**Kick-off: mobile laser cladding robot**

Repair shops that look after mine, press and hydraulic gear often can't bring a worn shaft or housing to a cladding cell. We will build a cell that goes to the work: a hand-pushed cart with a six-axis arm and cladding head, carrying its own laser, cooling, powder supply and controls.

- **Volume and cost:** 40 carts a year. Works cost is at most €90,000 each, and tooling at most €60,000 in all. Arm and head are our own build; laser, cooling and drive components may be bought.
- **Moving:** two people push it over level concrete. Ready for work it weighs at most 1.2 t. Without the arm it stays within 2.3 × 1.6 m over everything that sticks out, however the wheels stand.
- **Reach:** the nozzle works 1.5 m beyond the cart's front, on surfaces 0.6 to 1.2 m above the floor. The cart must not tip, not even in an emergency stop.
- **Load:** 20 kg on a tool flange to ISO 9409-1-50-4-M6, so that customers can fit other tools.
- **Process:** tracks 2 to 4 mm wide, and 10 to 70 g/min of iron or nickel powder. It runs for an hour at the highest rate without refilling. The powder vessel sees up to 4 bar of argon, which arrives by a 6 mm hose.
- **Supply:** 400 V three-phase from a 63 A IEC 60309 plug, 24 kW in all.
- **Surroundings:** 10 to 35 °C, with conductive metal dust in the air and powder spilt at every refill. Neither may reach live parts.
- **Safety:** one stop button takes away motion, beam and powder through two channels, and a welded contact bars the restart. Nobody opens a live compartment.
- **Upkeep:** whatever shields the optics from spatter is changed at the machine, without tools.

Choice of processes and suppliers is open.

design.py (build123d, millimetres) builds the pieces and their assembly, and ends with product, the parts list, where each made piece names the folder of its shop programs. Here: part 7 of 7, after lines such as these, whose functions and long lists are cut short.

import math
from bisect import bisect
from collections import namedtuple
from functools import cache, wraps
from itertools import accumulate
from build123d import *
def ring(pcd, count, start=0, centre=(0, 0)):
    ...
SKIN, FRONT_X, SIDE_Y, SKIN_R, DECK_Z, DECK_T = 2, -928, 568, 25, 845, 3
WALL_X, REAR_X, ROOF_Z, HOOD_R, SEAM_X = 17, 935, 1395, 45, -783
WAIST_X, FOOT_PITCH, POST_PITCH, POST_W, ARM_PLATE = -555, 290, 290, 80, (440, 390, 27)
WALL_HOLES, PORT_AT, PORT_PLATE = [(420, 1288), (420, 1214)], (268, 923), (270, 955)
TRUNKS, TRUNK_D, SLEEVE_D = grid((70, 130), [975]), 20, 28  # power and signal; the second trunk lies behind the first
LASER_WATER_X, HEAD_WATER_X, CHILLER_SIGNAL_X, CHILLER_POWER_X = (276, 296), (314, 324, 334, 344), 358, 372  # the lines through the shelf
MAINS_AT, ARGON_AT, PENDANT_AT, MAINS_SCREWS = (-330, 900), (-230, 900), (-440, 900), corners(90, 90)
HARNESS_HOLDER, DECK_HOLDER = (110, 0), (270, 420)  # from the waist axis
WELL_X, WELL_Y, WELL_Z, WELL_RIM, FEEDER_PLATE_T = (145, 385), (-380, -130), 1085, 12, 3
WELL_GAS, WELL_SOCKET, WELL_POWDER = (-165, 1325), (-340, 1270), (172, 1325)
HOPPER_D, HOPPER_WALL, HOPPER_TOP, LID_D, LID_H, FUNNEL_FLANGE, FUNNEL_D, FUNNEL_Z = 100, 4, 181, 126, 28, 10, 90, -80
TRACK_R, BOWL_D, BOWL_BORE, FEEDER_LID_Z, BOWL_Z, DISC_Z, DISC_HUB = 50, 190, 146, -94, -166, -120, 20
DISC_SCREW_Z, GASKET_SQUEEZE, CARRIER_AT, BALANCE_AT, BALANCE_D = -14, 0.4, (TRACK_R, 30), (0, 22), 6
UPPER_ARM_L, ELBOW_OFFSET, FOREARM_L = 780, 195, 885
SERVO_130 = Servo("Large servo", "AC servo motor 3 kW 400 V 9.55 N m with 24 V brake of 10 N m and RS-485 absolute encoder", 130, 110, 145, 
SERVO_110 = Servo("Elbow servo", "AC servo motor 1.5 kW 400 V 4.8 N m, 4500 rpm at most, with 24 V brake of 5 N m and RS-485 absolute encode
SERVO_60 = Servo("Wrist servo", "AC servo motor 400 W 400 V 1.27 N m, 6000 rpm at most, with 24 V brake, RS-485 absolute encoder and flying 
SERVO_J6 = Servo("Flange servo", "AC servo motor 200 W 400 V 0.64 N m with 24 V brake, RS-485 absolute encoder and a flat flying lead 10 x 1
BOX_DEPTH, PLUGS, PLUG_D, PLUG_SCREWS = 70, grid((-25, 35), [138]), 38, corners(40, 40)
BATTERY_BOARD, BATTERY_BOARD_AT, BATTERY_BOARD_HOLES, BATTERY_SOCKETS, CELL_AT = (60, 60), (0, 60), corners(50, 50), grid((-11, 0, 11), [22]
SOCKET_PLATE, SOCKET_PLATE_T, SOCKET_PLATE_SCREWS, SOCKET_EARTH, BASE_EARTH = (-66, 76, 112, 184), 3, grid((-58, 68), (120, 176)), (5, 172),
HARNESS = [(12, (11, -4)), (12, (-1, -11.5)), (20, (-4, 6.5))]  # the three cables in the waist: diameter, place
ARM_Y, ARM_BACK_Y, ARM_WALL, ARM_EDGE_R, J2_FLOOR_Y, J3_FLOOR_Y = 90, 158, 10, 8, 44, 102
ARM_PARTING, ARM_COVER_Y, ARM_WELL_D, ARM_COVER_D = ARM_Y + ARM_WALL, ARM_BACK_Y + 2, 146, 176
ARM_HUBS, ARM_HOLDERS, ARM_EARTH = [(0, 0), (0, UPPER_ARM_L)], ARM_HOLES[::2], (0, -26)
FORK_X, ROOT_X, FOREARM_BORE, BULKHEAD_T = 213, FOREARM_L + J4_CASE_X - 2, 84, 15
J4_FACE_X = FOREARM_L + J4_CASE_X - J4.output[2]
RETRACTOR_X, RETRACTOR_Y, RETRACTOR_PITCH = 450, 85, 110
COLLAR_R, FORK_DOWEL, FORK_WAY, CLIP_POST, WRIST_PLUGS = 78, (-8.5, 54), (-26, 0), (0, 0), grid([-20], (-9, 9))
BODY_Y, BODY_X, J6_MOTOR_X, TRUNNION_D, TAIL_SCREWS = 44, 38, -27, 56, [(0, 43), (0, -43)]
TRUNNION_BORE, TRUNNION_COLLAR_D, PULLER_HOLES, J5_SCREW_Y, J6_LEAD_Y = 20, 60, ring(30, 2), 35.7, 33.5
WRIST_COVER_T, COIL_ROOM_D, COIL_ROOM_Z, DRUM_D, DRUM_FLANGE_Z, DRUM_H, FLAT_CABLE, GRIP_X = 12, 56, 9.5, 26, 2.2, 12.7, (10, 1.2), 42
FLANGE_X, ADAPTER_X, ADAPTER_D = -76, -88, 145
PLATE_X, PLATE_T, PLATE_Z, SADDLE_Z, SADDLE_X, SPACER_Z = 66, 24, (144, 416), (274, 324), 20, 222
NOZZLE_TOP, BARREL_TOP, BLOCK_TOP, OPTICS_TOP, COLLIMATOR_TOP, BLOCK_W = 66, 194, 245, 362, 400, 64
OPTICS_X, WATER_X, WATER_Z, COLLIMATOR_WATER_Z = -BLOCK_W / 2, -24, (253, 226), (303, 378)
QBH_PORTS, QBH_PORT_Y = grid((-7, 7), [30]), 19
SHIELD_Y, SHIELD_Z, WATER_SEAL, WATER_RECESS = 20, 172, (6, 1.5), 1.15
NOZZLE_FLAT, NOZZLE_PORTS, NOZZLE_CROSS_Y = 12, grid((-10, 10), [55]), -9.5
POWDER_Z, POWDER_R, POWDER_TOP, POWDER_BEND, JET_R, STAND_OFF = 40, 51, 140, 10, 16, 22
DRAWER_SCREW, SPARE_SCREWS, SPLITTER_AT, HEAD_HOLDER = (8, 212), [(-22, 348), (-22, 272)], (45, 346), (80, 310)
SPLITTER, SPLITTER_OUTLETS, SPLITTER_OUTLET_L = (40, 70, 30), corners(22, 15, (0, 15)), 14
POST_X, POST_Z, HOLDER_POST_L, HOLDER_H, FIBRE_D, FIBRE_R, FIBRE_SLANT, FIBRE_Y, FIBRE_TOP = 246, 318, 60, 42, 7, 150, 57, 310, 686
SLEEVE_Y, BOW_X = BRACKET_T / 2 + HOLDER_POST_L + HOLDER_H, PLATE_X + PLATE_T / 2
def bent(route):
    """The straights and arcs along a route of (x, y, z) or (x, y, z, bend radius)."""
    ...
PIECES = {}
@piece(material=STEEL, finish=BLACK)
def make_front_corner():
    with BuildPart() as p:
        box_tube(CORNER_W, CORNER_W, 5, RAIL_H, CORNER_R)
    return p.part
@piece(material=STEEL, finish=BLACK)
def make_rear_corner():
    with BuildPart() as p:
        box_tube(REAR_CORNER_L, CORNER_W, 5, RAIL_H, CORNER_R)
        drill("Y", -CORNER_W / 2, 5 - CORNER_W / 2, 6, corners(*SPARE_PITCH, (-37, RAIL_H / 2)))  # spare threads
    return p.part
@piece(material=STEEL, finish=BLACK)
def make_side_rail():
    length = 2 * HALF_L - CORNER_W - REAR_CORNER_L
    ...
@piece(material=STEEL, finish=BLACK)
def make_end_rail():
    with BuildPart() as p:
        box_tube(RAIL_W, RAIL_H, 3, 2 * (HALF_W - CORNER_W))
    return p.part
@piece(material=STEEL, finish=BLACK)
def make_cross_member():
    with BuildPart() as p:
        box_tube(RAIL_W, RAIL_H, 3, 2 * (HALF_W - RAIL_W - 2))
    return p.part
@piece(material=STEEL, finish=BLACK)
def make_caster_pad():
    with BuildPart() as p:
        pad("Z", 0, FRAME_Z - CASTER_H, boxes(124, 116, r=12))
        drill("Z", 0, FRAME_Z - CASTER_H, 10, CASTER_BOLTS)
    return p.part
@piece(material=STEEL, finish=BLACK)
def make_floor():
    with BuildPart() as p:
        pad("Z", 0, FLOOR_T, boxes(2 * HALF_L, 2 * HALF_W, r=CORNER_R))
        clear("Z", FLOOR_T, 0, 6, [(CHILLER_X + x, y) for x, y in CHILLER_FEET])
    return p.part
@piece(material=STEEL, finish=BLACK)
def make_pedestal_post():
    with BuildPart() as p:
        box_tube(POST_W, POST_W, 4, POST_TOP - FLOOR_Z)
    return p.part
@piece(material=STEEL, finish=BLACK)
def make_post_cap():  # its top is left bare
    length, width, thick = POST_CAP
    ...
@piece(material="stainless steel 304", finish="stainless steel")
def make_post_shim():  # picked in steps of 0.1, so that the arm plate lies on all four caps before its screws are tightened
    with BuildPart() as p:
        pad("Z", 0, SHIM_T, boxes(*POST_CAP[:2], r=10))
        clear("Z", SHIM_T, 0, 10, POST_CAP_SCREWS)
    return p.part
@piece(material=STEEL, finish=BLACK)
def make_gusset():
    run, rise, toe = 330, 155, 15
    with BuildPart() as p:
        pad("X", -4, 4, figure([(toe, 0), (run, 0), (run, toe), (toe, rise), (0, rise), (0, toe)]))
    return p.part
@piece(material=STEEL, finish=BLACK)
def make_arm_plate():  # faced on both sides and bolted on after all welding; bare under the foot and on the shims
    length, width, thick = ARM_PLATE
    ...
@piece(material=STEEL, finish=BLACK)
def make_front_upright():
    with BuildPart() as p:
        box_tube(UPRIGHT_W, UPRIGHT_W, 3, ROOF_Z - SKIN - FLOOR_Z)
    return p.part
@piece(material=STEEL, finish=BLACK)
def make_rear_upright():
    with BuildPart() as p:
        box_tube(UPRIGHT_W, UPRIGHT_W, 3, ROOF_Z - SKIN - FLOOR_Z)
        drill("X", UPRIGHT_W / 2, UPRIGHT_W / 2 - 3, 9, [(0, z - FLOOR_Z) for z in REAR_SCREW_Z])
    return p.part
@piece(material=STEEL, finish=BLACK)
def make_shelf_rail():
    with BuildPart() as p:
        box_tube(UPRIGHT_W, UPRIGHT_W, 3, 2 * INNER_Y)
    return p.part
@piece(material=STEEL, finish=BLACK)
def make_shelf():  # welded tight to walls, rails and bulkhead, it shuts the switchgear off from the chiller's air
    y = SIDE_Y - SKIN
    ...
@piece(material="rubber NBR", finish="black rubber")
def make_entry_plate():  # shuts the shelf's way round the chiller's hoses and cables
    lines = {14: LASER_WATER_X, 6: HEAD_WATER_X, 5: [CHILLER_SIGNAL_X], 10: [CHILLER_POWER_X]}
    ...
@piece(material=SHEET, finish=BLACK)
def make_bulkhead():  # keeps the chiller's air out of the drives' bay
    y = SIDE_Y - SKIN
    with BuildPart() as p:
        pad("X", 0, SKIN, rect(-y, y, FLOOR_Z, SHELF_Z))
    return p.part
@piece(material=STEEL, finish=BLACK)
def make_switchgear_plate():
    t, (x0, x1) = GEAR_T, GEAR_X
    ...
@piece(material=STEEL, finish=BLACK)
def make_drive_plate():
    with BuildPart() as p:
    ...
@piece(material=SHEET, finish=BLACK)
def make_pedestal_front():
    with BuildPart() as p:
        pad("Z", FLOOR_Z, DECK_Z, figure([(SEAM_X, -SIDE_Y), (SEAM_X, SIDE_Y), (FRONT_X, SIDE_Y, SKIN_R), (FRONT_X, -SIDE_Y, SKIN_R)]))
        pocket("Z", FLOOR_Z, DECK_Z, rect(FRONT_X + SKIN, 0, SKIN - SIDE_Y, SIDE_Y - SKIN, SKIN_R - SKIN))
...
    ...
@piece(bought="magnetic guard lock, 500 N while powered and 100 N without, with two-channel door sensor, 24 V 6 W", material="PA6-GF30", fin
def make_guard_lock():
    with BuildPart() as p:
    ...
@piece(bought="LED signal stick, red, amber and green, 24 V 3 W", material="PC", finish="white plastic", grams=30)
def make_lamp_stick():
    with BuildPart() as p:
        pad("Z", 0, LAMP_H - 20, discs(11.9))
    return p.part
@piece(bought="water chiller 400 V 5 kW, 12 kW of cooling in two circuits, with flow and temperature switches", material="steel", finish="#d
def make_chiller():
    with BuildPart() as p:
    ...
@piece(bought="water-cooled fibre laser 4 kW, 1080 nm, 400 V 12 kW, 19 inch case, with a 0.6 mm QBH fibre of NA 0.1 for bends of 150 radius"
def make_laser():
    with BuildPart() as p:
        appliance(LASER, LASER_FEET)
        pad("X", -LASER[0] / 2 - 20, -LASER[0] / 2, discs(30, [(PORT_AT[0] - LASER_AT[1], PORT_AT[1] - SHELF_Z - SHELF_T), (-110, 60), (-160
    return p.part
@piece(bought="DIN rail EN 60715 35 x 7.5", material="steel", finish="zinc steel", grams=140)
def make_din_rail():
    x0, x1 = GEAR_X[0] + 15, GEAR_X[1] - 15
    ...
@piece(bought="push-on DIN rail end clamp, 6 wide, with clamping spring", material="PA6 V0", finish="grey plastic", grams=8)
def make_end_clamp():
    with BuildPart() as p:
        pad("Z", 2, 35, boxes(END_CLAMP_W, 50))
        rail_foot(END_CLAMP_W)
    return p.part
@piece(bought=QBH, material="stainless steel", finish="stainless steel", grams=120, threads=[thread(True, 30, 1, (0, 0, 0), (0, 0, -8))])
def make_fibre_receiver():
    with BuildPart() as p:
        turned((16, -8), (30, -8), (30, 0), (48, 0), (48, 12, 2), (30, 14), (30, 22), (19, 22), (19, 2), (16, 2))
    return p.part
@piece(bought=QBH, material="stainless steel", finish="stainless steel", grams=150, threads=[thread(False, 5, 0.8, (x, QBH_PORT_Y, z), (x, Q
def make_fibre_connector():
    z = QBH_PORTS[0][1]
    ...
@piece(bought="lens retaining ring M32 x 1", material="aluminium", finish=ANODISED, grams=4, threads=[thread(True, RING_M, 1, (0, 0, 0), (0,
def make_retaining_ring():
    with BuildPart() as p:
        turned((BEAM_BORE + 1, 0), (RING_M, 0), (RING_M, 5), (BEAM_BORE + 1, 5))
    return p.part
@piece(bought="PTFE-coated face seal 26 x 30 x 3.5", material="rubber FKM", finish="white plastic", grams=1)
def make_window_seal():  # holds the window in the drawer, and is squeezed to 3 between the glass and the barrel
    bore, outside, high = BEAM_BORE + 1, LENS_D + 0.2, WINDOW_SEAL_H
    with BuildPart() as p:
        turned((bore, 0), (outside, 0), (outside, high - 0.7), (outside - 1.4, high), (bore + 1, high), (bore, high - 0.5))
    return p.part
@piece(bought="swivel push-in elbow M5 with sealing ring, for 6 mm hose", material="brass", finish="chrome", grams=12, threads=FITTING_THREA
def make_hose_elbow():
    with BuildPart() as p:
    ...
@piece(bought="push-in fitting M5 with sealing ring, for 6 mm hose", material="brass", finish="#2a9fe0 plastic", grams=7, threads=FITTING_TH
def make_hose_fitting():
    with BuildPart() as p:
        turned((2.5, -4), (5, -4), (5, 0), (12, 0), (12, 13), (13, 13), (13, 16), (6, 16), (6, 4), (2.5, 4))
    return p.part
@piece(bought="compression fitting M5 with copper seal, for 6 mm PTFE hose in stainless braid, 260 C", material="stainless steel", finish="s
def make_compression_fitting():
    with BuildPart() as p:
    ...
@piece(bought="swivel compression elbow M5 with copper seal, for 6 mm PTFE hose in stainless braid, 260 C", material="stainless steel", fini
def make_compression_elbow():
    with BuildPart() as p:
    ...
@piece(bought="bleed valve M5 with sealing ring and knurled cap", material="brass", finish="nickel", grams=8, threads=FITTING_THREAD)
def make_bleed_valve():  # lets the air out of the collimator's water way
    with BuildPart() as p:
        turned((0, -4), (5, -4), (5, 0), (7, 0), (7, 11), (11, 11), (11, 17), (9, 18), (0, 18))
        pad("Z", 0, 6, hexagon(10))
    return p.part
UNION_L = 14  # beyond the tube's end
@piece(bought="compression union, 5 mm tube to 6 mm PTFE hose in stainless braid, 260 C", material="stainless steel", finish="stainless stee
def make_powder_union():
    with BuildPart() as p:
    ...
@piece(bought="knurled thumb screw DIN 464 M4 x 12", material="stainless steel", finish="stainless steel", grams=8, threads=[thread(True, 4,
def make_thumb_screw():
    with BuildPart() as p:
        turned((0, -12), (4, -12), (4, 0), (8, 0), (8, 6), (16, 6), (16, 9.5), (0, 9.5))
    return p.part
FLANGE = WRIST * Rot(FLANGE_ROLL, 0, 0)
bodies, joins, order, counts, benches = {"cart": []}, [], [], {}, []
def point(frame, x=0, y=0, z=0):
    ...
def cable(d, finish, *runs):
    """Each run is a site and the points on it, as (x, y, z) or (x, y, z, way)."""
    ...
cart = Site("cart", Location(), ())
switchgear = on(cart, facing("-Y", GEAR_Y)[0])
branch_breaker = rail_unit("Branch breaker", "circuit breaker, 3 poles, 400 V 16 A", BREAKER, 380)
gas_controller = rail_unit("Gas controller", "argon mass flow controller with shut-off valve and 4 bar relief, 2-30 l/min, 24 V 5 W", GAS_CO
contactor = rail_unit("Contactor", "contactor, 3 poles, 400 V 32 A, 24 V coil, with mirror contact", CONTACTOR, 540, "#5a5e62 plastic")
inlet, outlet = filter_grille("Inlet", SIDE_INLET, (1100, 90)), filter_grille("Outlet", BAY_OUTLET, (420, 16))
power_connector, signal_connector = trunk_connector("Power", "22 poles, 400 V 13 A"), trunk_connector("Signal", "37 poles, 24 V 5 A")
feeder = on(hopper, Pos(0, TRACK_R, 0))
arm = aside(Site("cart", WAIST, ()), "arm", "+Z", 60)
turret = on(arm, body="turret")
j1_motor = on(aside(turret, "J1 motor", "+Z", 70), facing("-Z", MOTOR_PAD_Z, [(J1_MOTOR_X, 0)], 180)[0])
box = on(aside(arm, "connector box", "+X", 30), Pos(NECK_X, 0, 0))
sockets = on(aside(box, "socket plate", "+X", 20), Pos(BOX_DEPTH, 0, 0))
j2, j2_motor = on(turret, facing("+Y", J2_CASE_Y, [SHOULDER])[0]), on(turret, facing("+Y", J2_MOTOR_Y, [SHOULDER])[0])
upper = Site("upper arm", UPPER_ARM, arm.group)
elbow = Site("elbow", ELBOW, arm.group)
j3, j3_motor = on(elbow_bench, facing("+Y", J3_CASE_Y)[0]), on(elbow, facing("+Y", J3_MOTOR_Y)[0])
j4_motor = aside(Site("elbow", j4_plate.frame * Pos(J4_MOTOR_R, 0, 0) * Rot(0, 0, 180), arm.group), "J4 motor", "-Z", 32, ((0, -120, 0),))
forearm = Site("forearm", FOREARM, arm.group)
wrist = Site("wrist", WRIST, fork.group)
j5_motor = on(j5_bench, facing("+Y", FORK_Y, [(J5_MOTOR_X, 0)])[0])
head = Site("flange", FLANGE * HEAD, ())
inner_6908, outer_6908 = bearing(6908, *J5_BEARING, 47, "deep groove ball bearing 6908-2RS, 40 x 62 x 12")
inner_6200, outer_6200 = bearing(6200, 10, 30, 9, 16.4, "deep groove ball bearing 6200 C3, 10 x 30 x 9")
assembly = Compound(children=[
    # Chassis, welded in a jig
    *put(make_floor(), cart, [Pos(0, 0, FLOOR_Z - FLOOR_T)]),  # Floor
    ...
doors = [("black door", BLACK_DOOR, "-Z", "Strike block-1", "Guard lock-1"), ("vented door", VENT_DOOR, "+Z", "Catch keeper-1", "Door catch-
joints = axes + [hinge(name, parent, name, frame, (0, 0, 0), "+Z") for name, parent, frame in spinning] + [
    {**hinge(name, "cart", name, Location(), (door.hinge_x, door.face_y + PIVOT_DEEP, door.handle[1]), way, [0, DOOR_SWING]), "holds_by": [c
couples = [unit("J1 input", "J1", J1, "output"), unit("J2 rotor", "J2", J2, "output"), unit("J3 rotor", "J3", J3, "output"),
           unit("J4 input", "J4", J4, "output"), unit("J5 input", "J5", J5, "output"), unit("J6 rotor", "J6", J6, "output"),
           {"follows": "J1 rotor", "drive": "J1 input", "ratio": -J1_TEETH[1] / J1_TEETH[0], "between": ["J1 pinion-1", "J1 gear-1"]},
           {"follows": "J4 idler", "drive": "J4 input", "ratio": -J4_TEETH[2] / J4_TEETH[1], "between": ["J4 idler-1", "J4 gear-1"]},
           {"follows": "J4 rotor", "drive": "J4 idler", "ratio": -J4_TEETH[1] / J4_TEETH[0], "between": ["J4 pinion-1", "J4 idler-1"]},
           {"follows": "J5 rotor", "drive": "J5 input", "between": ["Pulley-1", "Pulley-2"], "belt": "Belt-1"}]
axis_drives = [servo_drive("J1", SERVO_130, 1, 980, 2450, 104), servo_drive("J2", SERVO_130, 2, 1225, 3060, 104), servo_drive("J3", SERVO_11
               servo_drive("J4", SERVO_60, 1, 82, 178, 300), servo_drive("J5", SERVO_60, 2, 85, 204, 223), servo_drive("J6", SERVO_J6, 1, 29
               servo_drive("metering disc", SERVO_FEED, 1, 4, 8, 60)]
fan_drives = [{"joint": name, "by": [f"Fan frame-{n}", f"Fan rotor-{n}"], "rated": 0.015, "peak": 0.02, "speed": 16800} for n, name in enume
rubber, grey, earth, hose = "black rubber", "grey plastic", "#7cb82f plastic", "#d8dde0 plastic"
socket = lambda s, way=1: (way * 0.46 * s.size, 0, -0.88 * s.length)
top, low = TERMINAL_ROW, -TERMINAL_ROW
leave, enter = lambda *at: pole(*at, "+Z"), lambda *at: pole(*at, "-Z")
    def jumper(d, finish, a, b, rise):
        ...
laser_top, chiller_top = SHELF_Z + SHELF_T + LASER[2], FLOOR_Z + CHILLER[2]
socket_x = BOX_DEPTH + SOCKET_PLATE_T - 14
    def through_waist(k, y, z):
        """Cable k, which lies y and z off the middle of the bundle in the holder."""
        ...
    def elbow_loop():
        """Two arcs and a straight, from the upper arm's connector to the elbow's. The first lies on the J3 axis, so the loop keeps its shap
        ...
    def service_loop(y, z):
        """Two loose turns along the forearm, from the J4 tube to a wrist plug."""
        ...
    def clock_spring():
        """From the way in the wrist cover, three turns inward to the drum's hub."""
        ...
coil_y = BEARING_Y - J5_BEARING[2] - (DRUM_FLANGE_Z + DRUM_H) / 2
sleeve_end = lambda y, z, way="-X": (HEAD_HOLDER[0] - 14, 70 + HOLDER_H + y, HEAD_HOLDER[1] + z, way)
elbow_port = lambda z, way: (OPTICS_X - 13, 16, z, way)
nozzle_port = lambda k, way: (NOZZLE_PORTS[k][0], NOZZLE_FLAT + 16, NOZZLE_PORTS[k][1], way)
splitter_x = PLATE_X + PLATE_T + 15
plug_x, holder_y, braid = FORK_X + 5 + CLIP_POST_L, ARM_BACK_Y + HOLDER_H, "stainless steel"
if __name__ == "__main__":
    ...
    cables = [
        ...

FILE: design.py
        *[cable(3, grey, (box, (BOX_DEPTH - 21, BATTERY_BOARD_AT[0] + y, BATTERY_BOARD_AT[1] + z, "-X"), (*sheath, "-X"))) for (y, z), sheath in zip(BATTERY_SOCKETS, ((8, -20, 76), (8, 0, 92), (8, 8, 68)))],  # battery pairs, to the three cables' sheaths
        cable(14, rubber, (box, (socket_x, *PLUGS[1], "-X"), (16, 10, 112), (0, 4, 84))),  # encoder and brake cores, likewise
        cable(4, earth, (sockets, (-12, SOCKET_EARTH[0], SOCKET_EARTH[1] - 6, "-X")), (box, (40, -4, 158), (socket_x, PLUGS[0][0] + 8, PLUGS[0][1] + 12, "+X"))),
        cable(4, earth, (sockets, (-12, SOCKET_EARTH[0], SOCKET_EARTH[1] - 6, "-X")), (box, (34, 34, 156), (30, 62, 128), (32, 62, 85), (12, BASE_EARTH[0] - 6, BASE_EARTH[1], "-X"))),
        # In the arm: from the holder under the base the three cables hang in a loop in the pedestal, and rise to the clamp in the turret. J1 twists 1000 of length, by 170 degrees a metre
        cable(HARNESS[0][0], rubber, (box, (socket_x, PLUGS[0][0] - 8, PLUGS[0][1] - 6, (-0.7, 0, -0.7)), (0, -20, 72)), *through_waist(0, -6.2, -8.5), (turret, (14, 0, 410)), (j1_motor, (*socket(SERVO_130), "-X"))),
        cable(HARNESS[1][0], rubber, (box, (socket_x, PLUGS[0][0] + 6, PLUGS[0][1] - 10, (-0.7, 0, -0.7)), (0, 8, 62)), *through_waist(1, 6.2, -8.5), (turret, (6, -40, 370), (2, -150, 405), (-20, -232, 408)), (j2_motor, (*socket(SERVO_130), "-X"))),
        cable(HARNESS[2][0], rubber, (box, (socket_x, PLUGS[0][0] + 4, PLUGS[0][1] + 5, (-0.7, 0.1, -0.7)), (0, 0, 88)), *through_waist(2, 0, 6.5),
              (turret, (38, 48, 326), (40, 128, 292), (10, 180, 245), (-60, 188, 206), (-125, 190, 206), (-176, 204, 232), (-184, 240, 290), (-150, 284, 350), (-140, 262, 402)), (upper, (0, ARM_COVER_Y + 33, 0, "-Y"))),
        cable(HARNESS[2][0], rubber, (upper, (0, ARM_COVER_Y - 19, 0, (0.5, -0.6, 0.6)), (92, 122, 100), (146, 124, 235), (159, 124, 400), (141, 124, 570), (80, 124, 690), (0, ARM_COVER_Y - 19, UPPER_ARM_L, (-0.5, 0.6, 0.6)))),
        cable(4, earth, (upper, (-8, ARM_COVER_Y - 19, -10, "-Y"), (ARM_EARTH[0] + 6, J2_FLOOR_Y + 12, ARM_EARTH[1], "-Y"))),
        cable(HARNESS[2][0], rubber, (upper, (0, ARM_COVER_Y + 33, UPPER_ARM_L, "+Y")), (elbow, *elbow_loop())),
        cable(9, rubber, (elbow, (-144, 56, 194, "-Y"), (-126, -10, 162), (-120, -56, 154), (-104, -84, 112), (-96, -130, 55), (-90, -165, 12)), (j3_motor, (*socket(SERVO_110, -1), "+X"))),
        cable(7, rubber, (elbow, (-144, 56, 205, "-Y"), (-124, -10, 170), (-120, -55, 165)), (j4_motor, (*socket(SERVO_60), "-X"))),
        # The wrist's two cables have 300 of slack in the forearm: the wrist is drawn 150 off, and its plugs are mated or parted in the open
        *[cable(7, rubber, (elbow, (-156, 56, 200 + z / 2, "-Y"), (-174, 12, ELBOW_OFFSET + z / 2), (-205, 0, ELBOW_OFFSET + z / 2, "-X")), (forearm, (J4_FACE_X - 16, 0, z / 2, "-X"), *service_loop(y, z), (plug_x + 32, y, z, "-X"))) for y, z in WRIST_PLUGS],
        cable(7, rubber, (forearm, (plug_x - 24, *WRIST_PLUGS[0], "-X"), (FORK_X - 5, -28, -5, "-X")), (j5_motor, (*socket(SERVO_60), "-X"))),
        # The J6 motor's flat lead is folded at the grip and in the drum, and between them 400 of it lie on edge in a coil: it only bends, at 11 times its thickness or more, and has room for 550 degrees where J5 needs 250
        cable(FLAT_CABLE[1], rubber, (forearm, (plug_x - 24, *WRIST_PLUGS[1], "-X"), (FORK_X - 5, -25, 6, "-X"), (FORK_X - 34, -27, 7, "-X"), (163, -42, 14), (140, -52, 6), (112, -54, 0, "-X"), (62, -54, 0, "-X"),
                                      (GRIP_X - 4, coil_y, 0, "-X"), (32, coil_y, 0, "-X"), (26, coil_y, -6, "-Z"), *clock_spring()),
              (wrist, (14.4, coil_y, 5, (0.3, 0, -1)), (13.9, coil_y, 0.9, (-0.7, 0, -1)), (10.2, coil_y, -1, "-X"), (2, coil_y + 8, 0, "+Y"), (2, -42, 0, "+Y"), (10, -J6_LEAD_Y, 0, "+X"), (J6_MOTOR_X + 0.88 * SERVO_J6.length - 7, -J6_LEAD_Y, 0, "+X"))),
        # Argon: inlet, both controllers; carrier gas through the feeder, shield gas straight to the sleeve
        cable(6, hose, (cart, (REAR_X - 20, *ARGON_AT, "-X"), (820, -300, 850), (600, -310, 900)), (switchgear, enter("shield", low, 2))),
        jumper(6, hose, ("shield", low, 1), ("carrier", low, 1), 120),
        cable(6, hose, (switchgear, leave("carrier", top, 0), (440, 1130, 120), (428, 1270, 40)), (cart, (WELL_X[1] + 15, *WELL_GAS, "-X"), (WELL_X[1] - 10, *WELL_GAS, "-X"), (354, -168, 1298, "-Z"), (372, -185, 1180, "-Z"),
                                                                                       (352, -165, 1152), (330, -145, 1180, "+Z"), (326, -150, 1340, "+Z"), (320, -186, 1378, "-Y")), (feeder, (*CARRIER_AT, FUNNEL_Z + 16, "-Z"))),
        cable(6, hose, (switchgear, leave("shield", top, 0), (480, 1100, 140), (390, 1060, 90)), (cart, (200, -60, 1010), (70, 170, 960), (86, 254, 925, "+Y"))),
        cable(6, hose, (feeder, (0, TRACK_R, FUNNEL_Z + 16, "+Z")), (cart, (236, -176, 1376), (206, -146, 1338, "-Z"), (200, -143, 1185, "-Z"), (180, -164, 1156), (160, -185, 1185, "+Z"), (WELL_POWDER[0], -166, 1298, "+Z"),
                                                                   (WELL_POWDER[0], WELL_Y[1] - 10, WELL_POWDER[1], "+Y"), (WELL_POWDER[0], WELL_Y[1] + 15, WELL_POWDER[1], "+Y"), (140, 60, 1240), (80, 200, 1060), (84, PORT_AT[0], 937, "-Z"))),
        # Water: the chiller's first circuit to the laser and back, its second to the sleeve and back, in two branches
        *[cable(14, "#2a6fc0 plastic", (cart, (x, -110, chiller_top, "+Z"), (x, -110, 795, "+Z"), (x - 70, -80, 850), (70, y - 90, 850), (55, y - 35, 848), (90, y, 848, "+X"))) for x, y in zip(LASER_WATER_X, (90, 140))],
        *[cable(6, "#2a6fc0 plastic", (cart, (x, -110, chiller_top, "+Z"), (x, -110, 795, "+Z"), (x - 70, -70, z), (80, 20, z), (76, 190, z), (x - 260, 256, 918, "+Y"))) for x, z in zip(HEAD_WATER_X, (898, 904, 910, 892))],
        # Fibre, water, argon and powder run along the arm's far side in one sleeve of ball-jointed links, which lock at 150 radius. The holders grip it, and between them it stands in loops:
        # 1700 long for J1 and J2 (which need 1640), and 1240 for J3 and J4 (990). The retractor keeps the span over the wrist at 580, and pays out up to 250 from the loop behind it as J5 and J6 ask
        cable(SLEEVE_D, rubber, (cart, (90, *PORT_AT, "-X"), (WALL_X, *PORT_AT, "-X"), ((WALL_X + WAIST_X + DECK_HOLDER[0]) / 2, (PORT_AT[0] + DECK_HOLDER[1]) / 2, (PORT_AT[1] + DECK_Z + HOLDER_H) / 2, (-30, 38, -9))),
              (arm, (*DECK_HOLDER, HOLDER_H, "-X"), (138, 440, 98, (-13, 5, 14)), (78, 496, 228, (-3, 10, 17)), (116, 576, 350, (14, 10, 14)), (254, 606, 412, (23, -2, 2)), (388, 540, 386, (12, -14, -8)), (418, 406, 316, (-5, -17, -9))),
              (turret, (328, 300, 262, (-16, -10, -3)), (192, 236, 278, (-3, -1, 1)), (64, 206, 350, (-7, -1, 7)), (-18, 198, 480, (-7, 0, 19))),
              (upper, *[(x, holder_y, z, "+Z") for x, z in ARM_HOLDERS], (120, 220, 715, (4, 3, 9)), (160, 280, 855, (0, 5, 7))),
              (elbow, (200, 365, 55, (-2, 5, 10)), (125, 390, 180, (-7, -1, 6)), (-5, 335, 230, (-8, -6, 0)), (-135, 240, 215, (-8, -6, -1))),
              (forearm, (605, 160, 5, (-9, -4, -1)), (RETRACTOR_X + 22, RETRACTOR_Y + HOLDER_H, 0, "-X"), (RETRACTOR_X - 38, RETRACTOR_Y + HOLDER_H, 0, "-X"), (275, 135, -40, (-9, 2, -4)), (135, 150, -70, (-10, 1, 1))),
              (head, (390, 140, 330, (-10, -3, -4)), (POST_X + 8, SLEEVE_Y, POST_Z, "-X"), (POST_X - 8, SLEEVE_Y, POST_Z, "-X"), sleeve_end(0, 0))),
        # The fibre leaves the sleeve at the holder on the bracket, and is clipped to its bow at 150 radius, 230 times its own diameter, up to 80 above the connector
        cable(FIBRE_D, "#3a3a3c plastic", (head, *[(*(edge @ at), edge % at) for edge in bent(fibre_route()) for at in ((0, 0.5) if edge.length > FIBRE_R else (0,))], (*fibre_route()[-1], "-Z"))),
        # The fibre connector has its own water: 2 l/min at 3 bar
        *[cable(6, hose, (head, sleeve_end(-7, x / 2), (20 + x, 104, 350), (x, 72, 412), (x, QBH_PORT_Y + 16, COLLIMATOR_TOP + z, "-Y"))) for x, z in QBH_PORTS],
        # Water through collimator, focusing lens and nozzle in turn: 1.2 l/min at 3 bar. All hoses to the nozzle are PTFE in stainless braid, with a compression fitting at each end
        cable(6, hose, (head, sleeve_end(0, 6), (0, 100, 340), (-40, 55, 375), elbow_port(COLLIMATOR_WATER_Z[1], "-Y"))),
        cable(6, hose, (head, elbow_port(COLLIMATOR_WATER_Z[0], "+Y"), (-52, 42, 278, "-Z"), (-62, 16, WATER_Z[0], "-Y"), (-62, -38, WATER_Z[0], "-Y"), (-43, -57, WATER_Z[0], "+X"), (WATER_X, -38, WATER_Z[0], "+Y"))),
        cable(6, braid, (head, elbow_port(WATER_Z[1], "+Y"), (-26, 62, 180), (-14, 56, 90), nozzle_port(0, "-Y"))),
        cable(6, braid, (head, nozzle_port(1, "+Y"), (14, 56, 90), (22, 84, 220), (34, 104, 280), sleeve_end(0, -6, "+X"))),
        # Shield gas, and powder through the splitter; each powder hose ends in the union on its tube
        cable(6, hose, (head, sleeve_end(6, 0), (10, 105, 250), (0, 70, 185), (0, SHIELD_Y + 16, SHIELD_Z, "-Y"))),
        cable(6, hose, (head, (160, SLEEVE_Y - 6, POST_Z + 4, (-1, -0.2, 0.5)), (122, 96, 380), (splitter_x, 68, 408), (splitter_x, SPLITTER_AT[0], SPLITTER_AT[1] + SPLITTER[1] / 2, "-Z"))),
        *[cable(6, braid, (head, (PLATE_X + PLATE_T + high, SPLITTER_AT[0] + aside_y, SPLITTER_AT[1] - SPLITTER[1] / 2 - SPLITTER_OUTLET_L, "-Z"), (100 + high / 2, 72, 262 - 8 * k), (74, 86, 240 - 8 * k), (20, 68, 222 - 7 * k), *bend, (x, y, POWDER_TOP + UNION_L, "-Z")))
          for k, ((aside_y, high), (x, y), bend) in enumerate(zip(SPLITTER_OUTLETS[::-1], ring(2 * POWDER_R, 4), ([(48, 30, 188)], [], [(-42, 38, 190)], [(52, 22, 196), (40, -44, 184)])))],
    ]

    pieces = {name: PIECES[name] for name in counts}
    process = {"metering disc": 120, "upper fan": 1440, "lower fan": 1440}
    flow = lambda of, bar, a, b, bore=2: {"of": of, "bar": bar, "in": point(head.frame, *a), "out": point(head.frame, *b), "bore": bore}
    product = {
        "name": "Mobile laser cladding robot",
        "yearly": 40,
        "pieces": pieces,
        "bodies": bodies,
        "joins": joins,
        "joints": joints,
        "stops": [{"joint": name, "at": 0, "between": [leaf, catch]} for name, door, way, leaf, catch in doors],
        "couples": couples,
        "drives": axis_drives + fan_drives,
        "tools": [{"on": "Tool flange-1", "at": point(FLANGE, FLANGE_X), "payload_kg": 20}],
        "rolls": {"along": [1, 0, 0], "wheels": [["near front wheel", "Front wheel-1"], ["far front wheel", "Front wheel-2"], ["near rear wheel", "Rear wheel-1"], ["far rear wheel", "Rear wheel-2"]]},
        "cables": cables,
        "order": order,
        "show": [{"move": {"J1": 22, "J2": 26, "J3": 20, "J4": -12, "J5": -25, "J6": 16}, "seconds": 1.2},
                 {"light": True, "seconds": 0.2},
                 {"move": {"J1": -22, "J4": 12, "J6": 16, **process}, "seconds": 1.4, "steady": True},
                 {"move": {"J2": 34, "J3": 36, "J5": -33}, "seconds": 0.5},
                 {"move": {"J1": 22, "J4": -12, **{name: 2 * turn for name, turn in process.items()}}, "seconds": 1.4, "steady": True},
                 {"move": {"J1": 45, "J2": 10, "J3": 30, "J4": 60, "J5": -110, "J6": -70}, "seconds": 1.3},
                 {"move": {f"J{n}": 0 for n in range(1, 7)}, "seconds": 1.2}],
        "spec": {"grams": 950000,
                 "volts": 400, "watts": 24000, "mates": [["Tool flange-1", "PCD 50"]],
                 "loads": [{"in": "Hopper-1", "bar": 4}],
                 "flows": [flow("water", 3, *[(OPTICS_X - 13, 12, z) for z in COLLIMATOR_WATER_Z[::-1]]),
                           flow("water", 3, *[(x, QBH_PORT_Y + 12, COLLIMATOR_TOP + z) for x, z in QBH_PORTS]),
                           flow("water", 3, (WATER_X, -34, WATER_Z[0]), (OPTICS_X - 13, 12, WATER_Z[1])),
                           flow("water", 3, *[(x, NOZZLE_FLAT + 12, z) for x, z in NOZZLE_PORTS]),
                           flow("argon", 0.5, (0, SHIELD_Y + 12, SHIELD_Z), (0, 0, 2)),
                           flow("argon", 1, (POWDER_R, 0, POWDER_TOP + UNION_L - 3), tuple(jet(3).position), 1.5)]},
    }
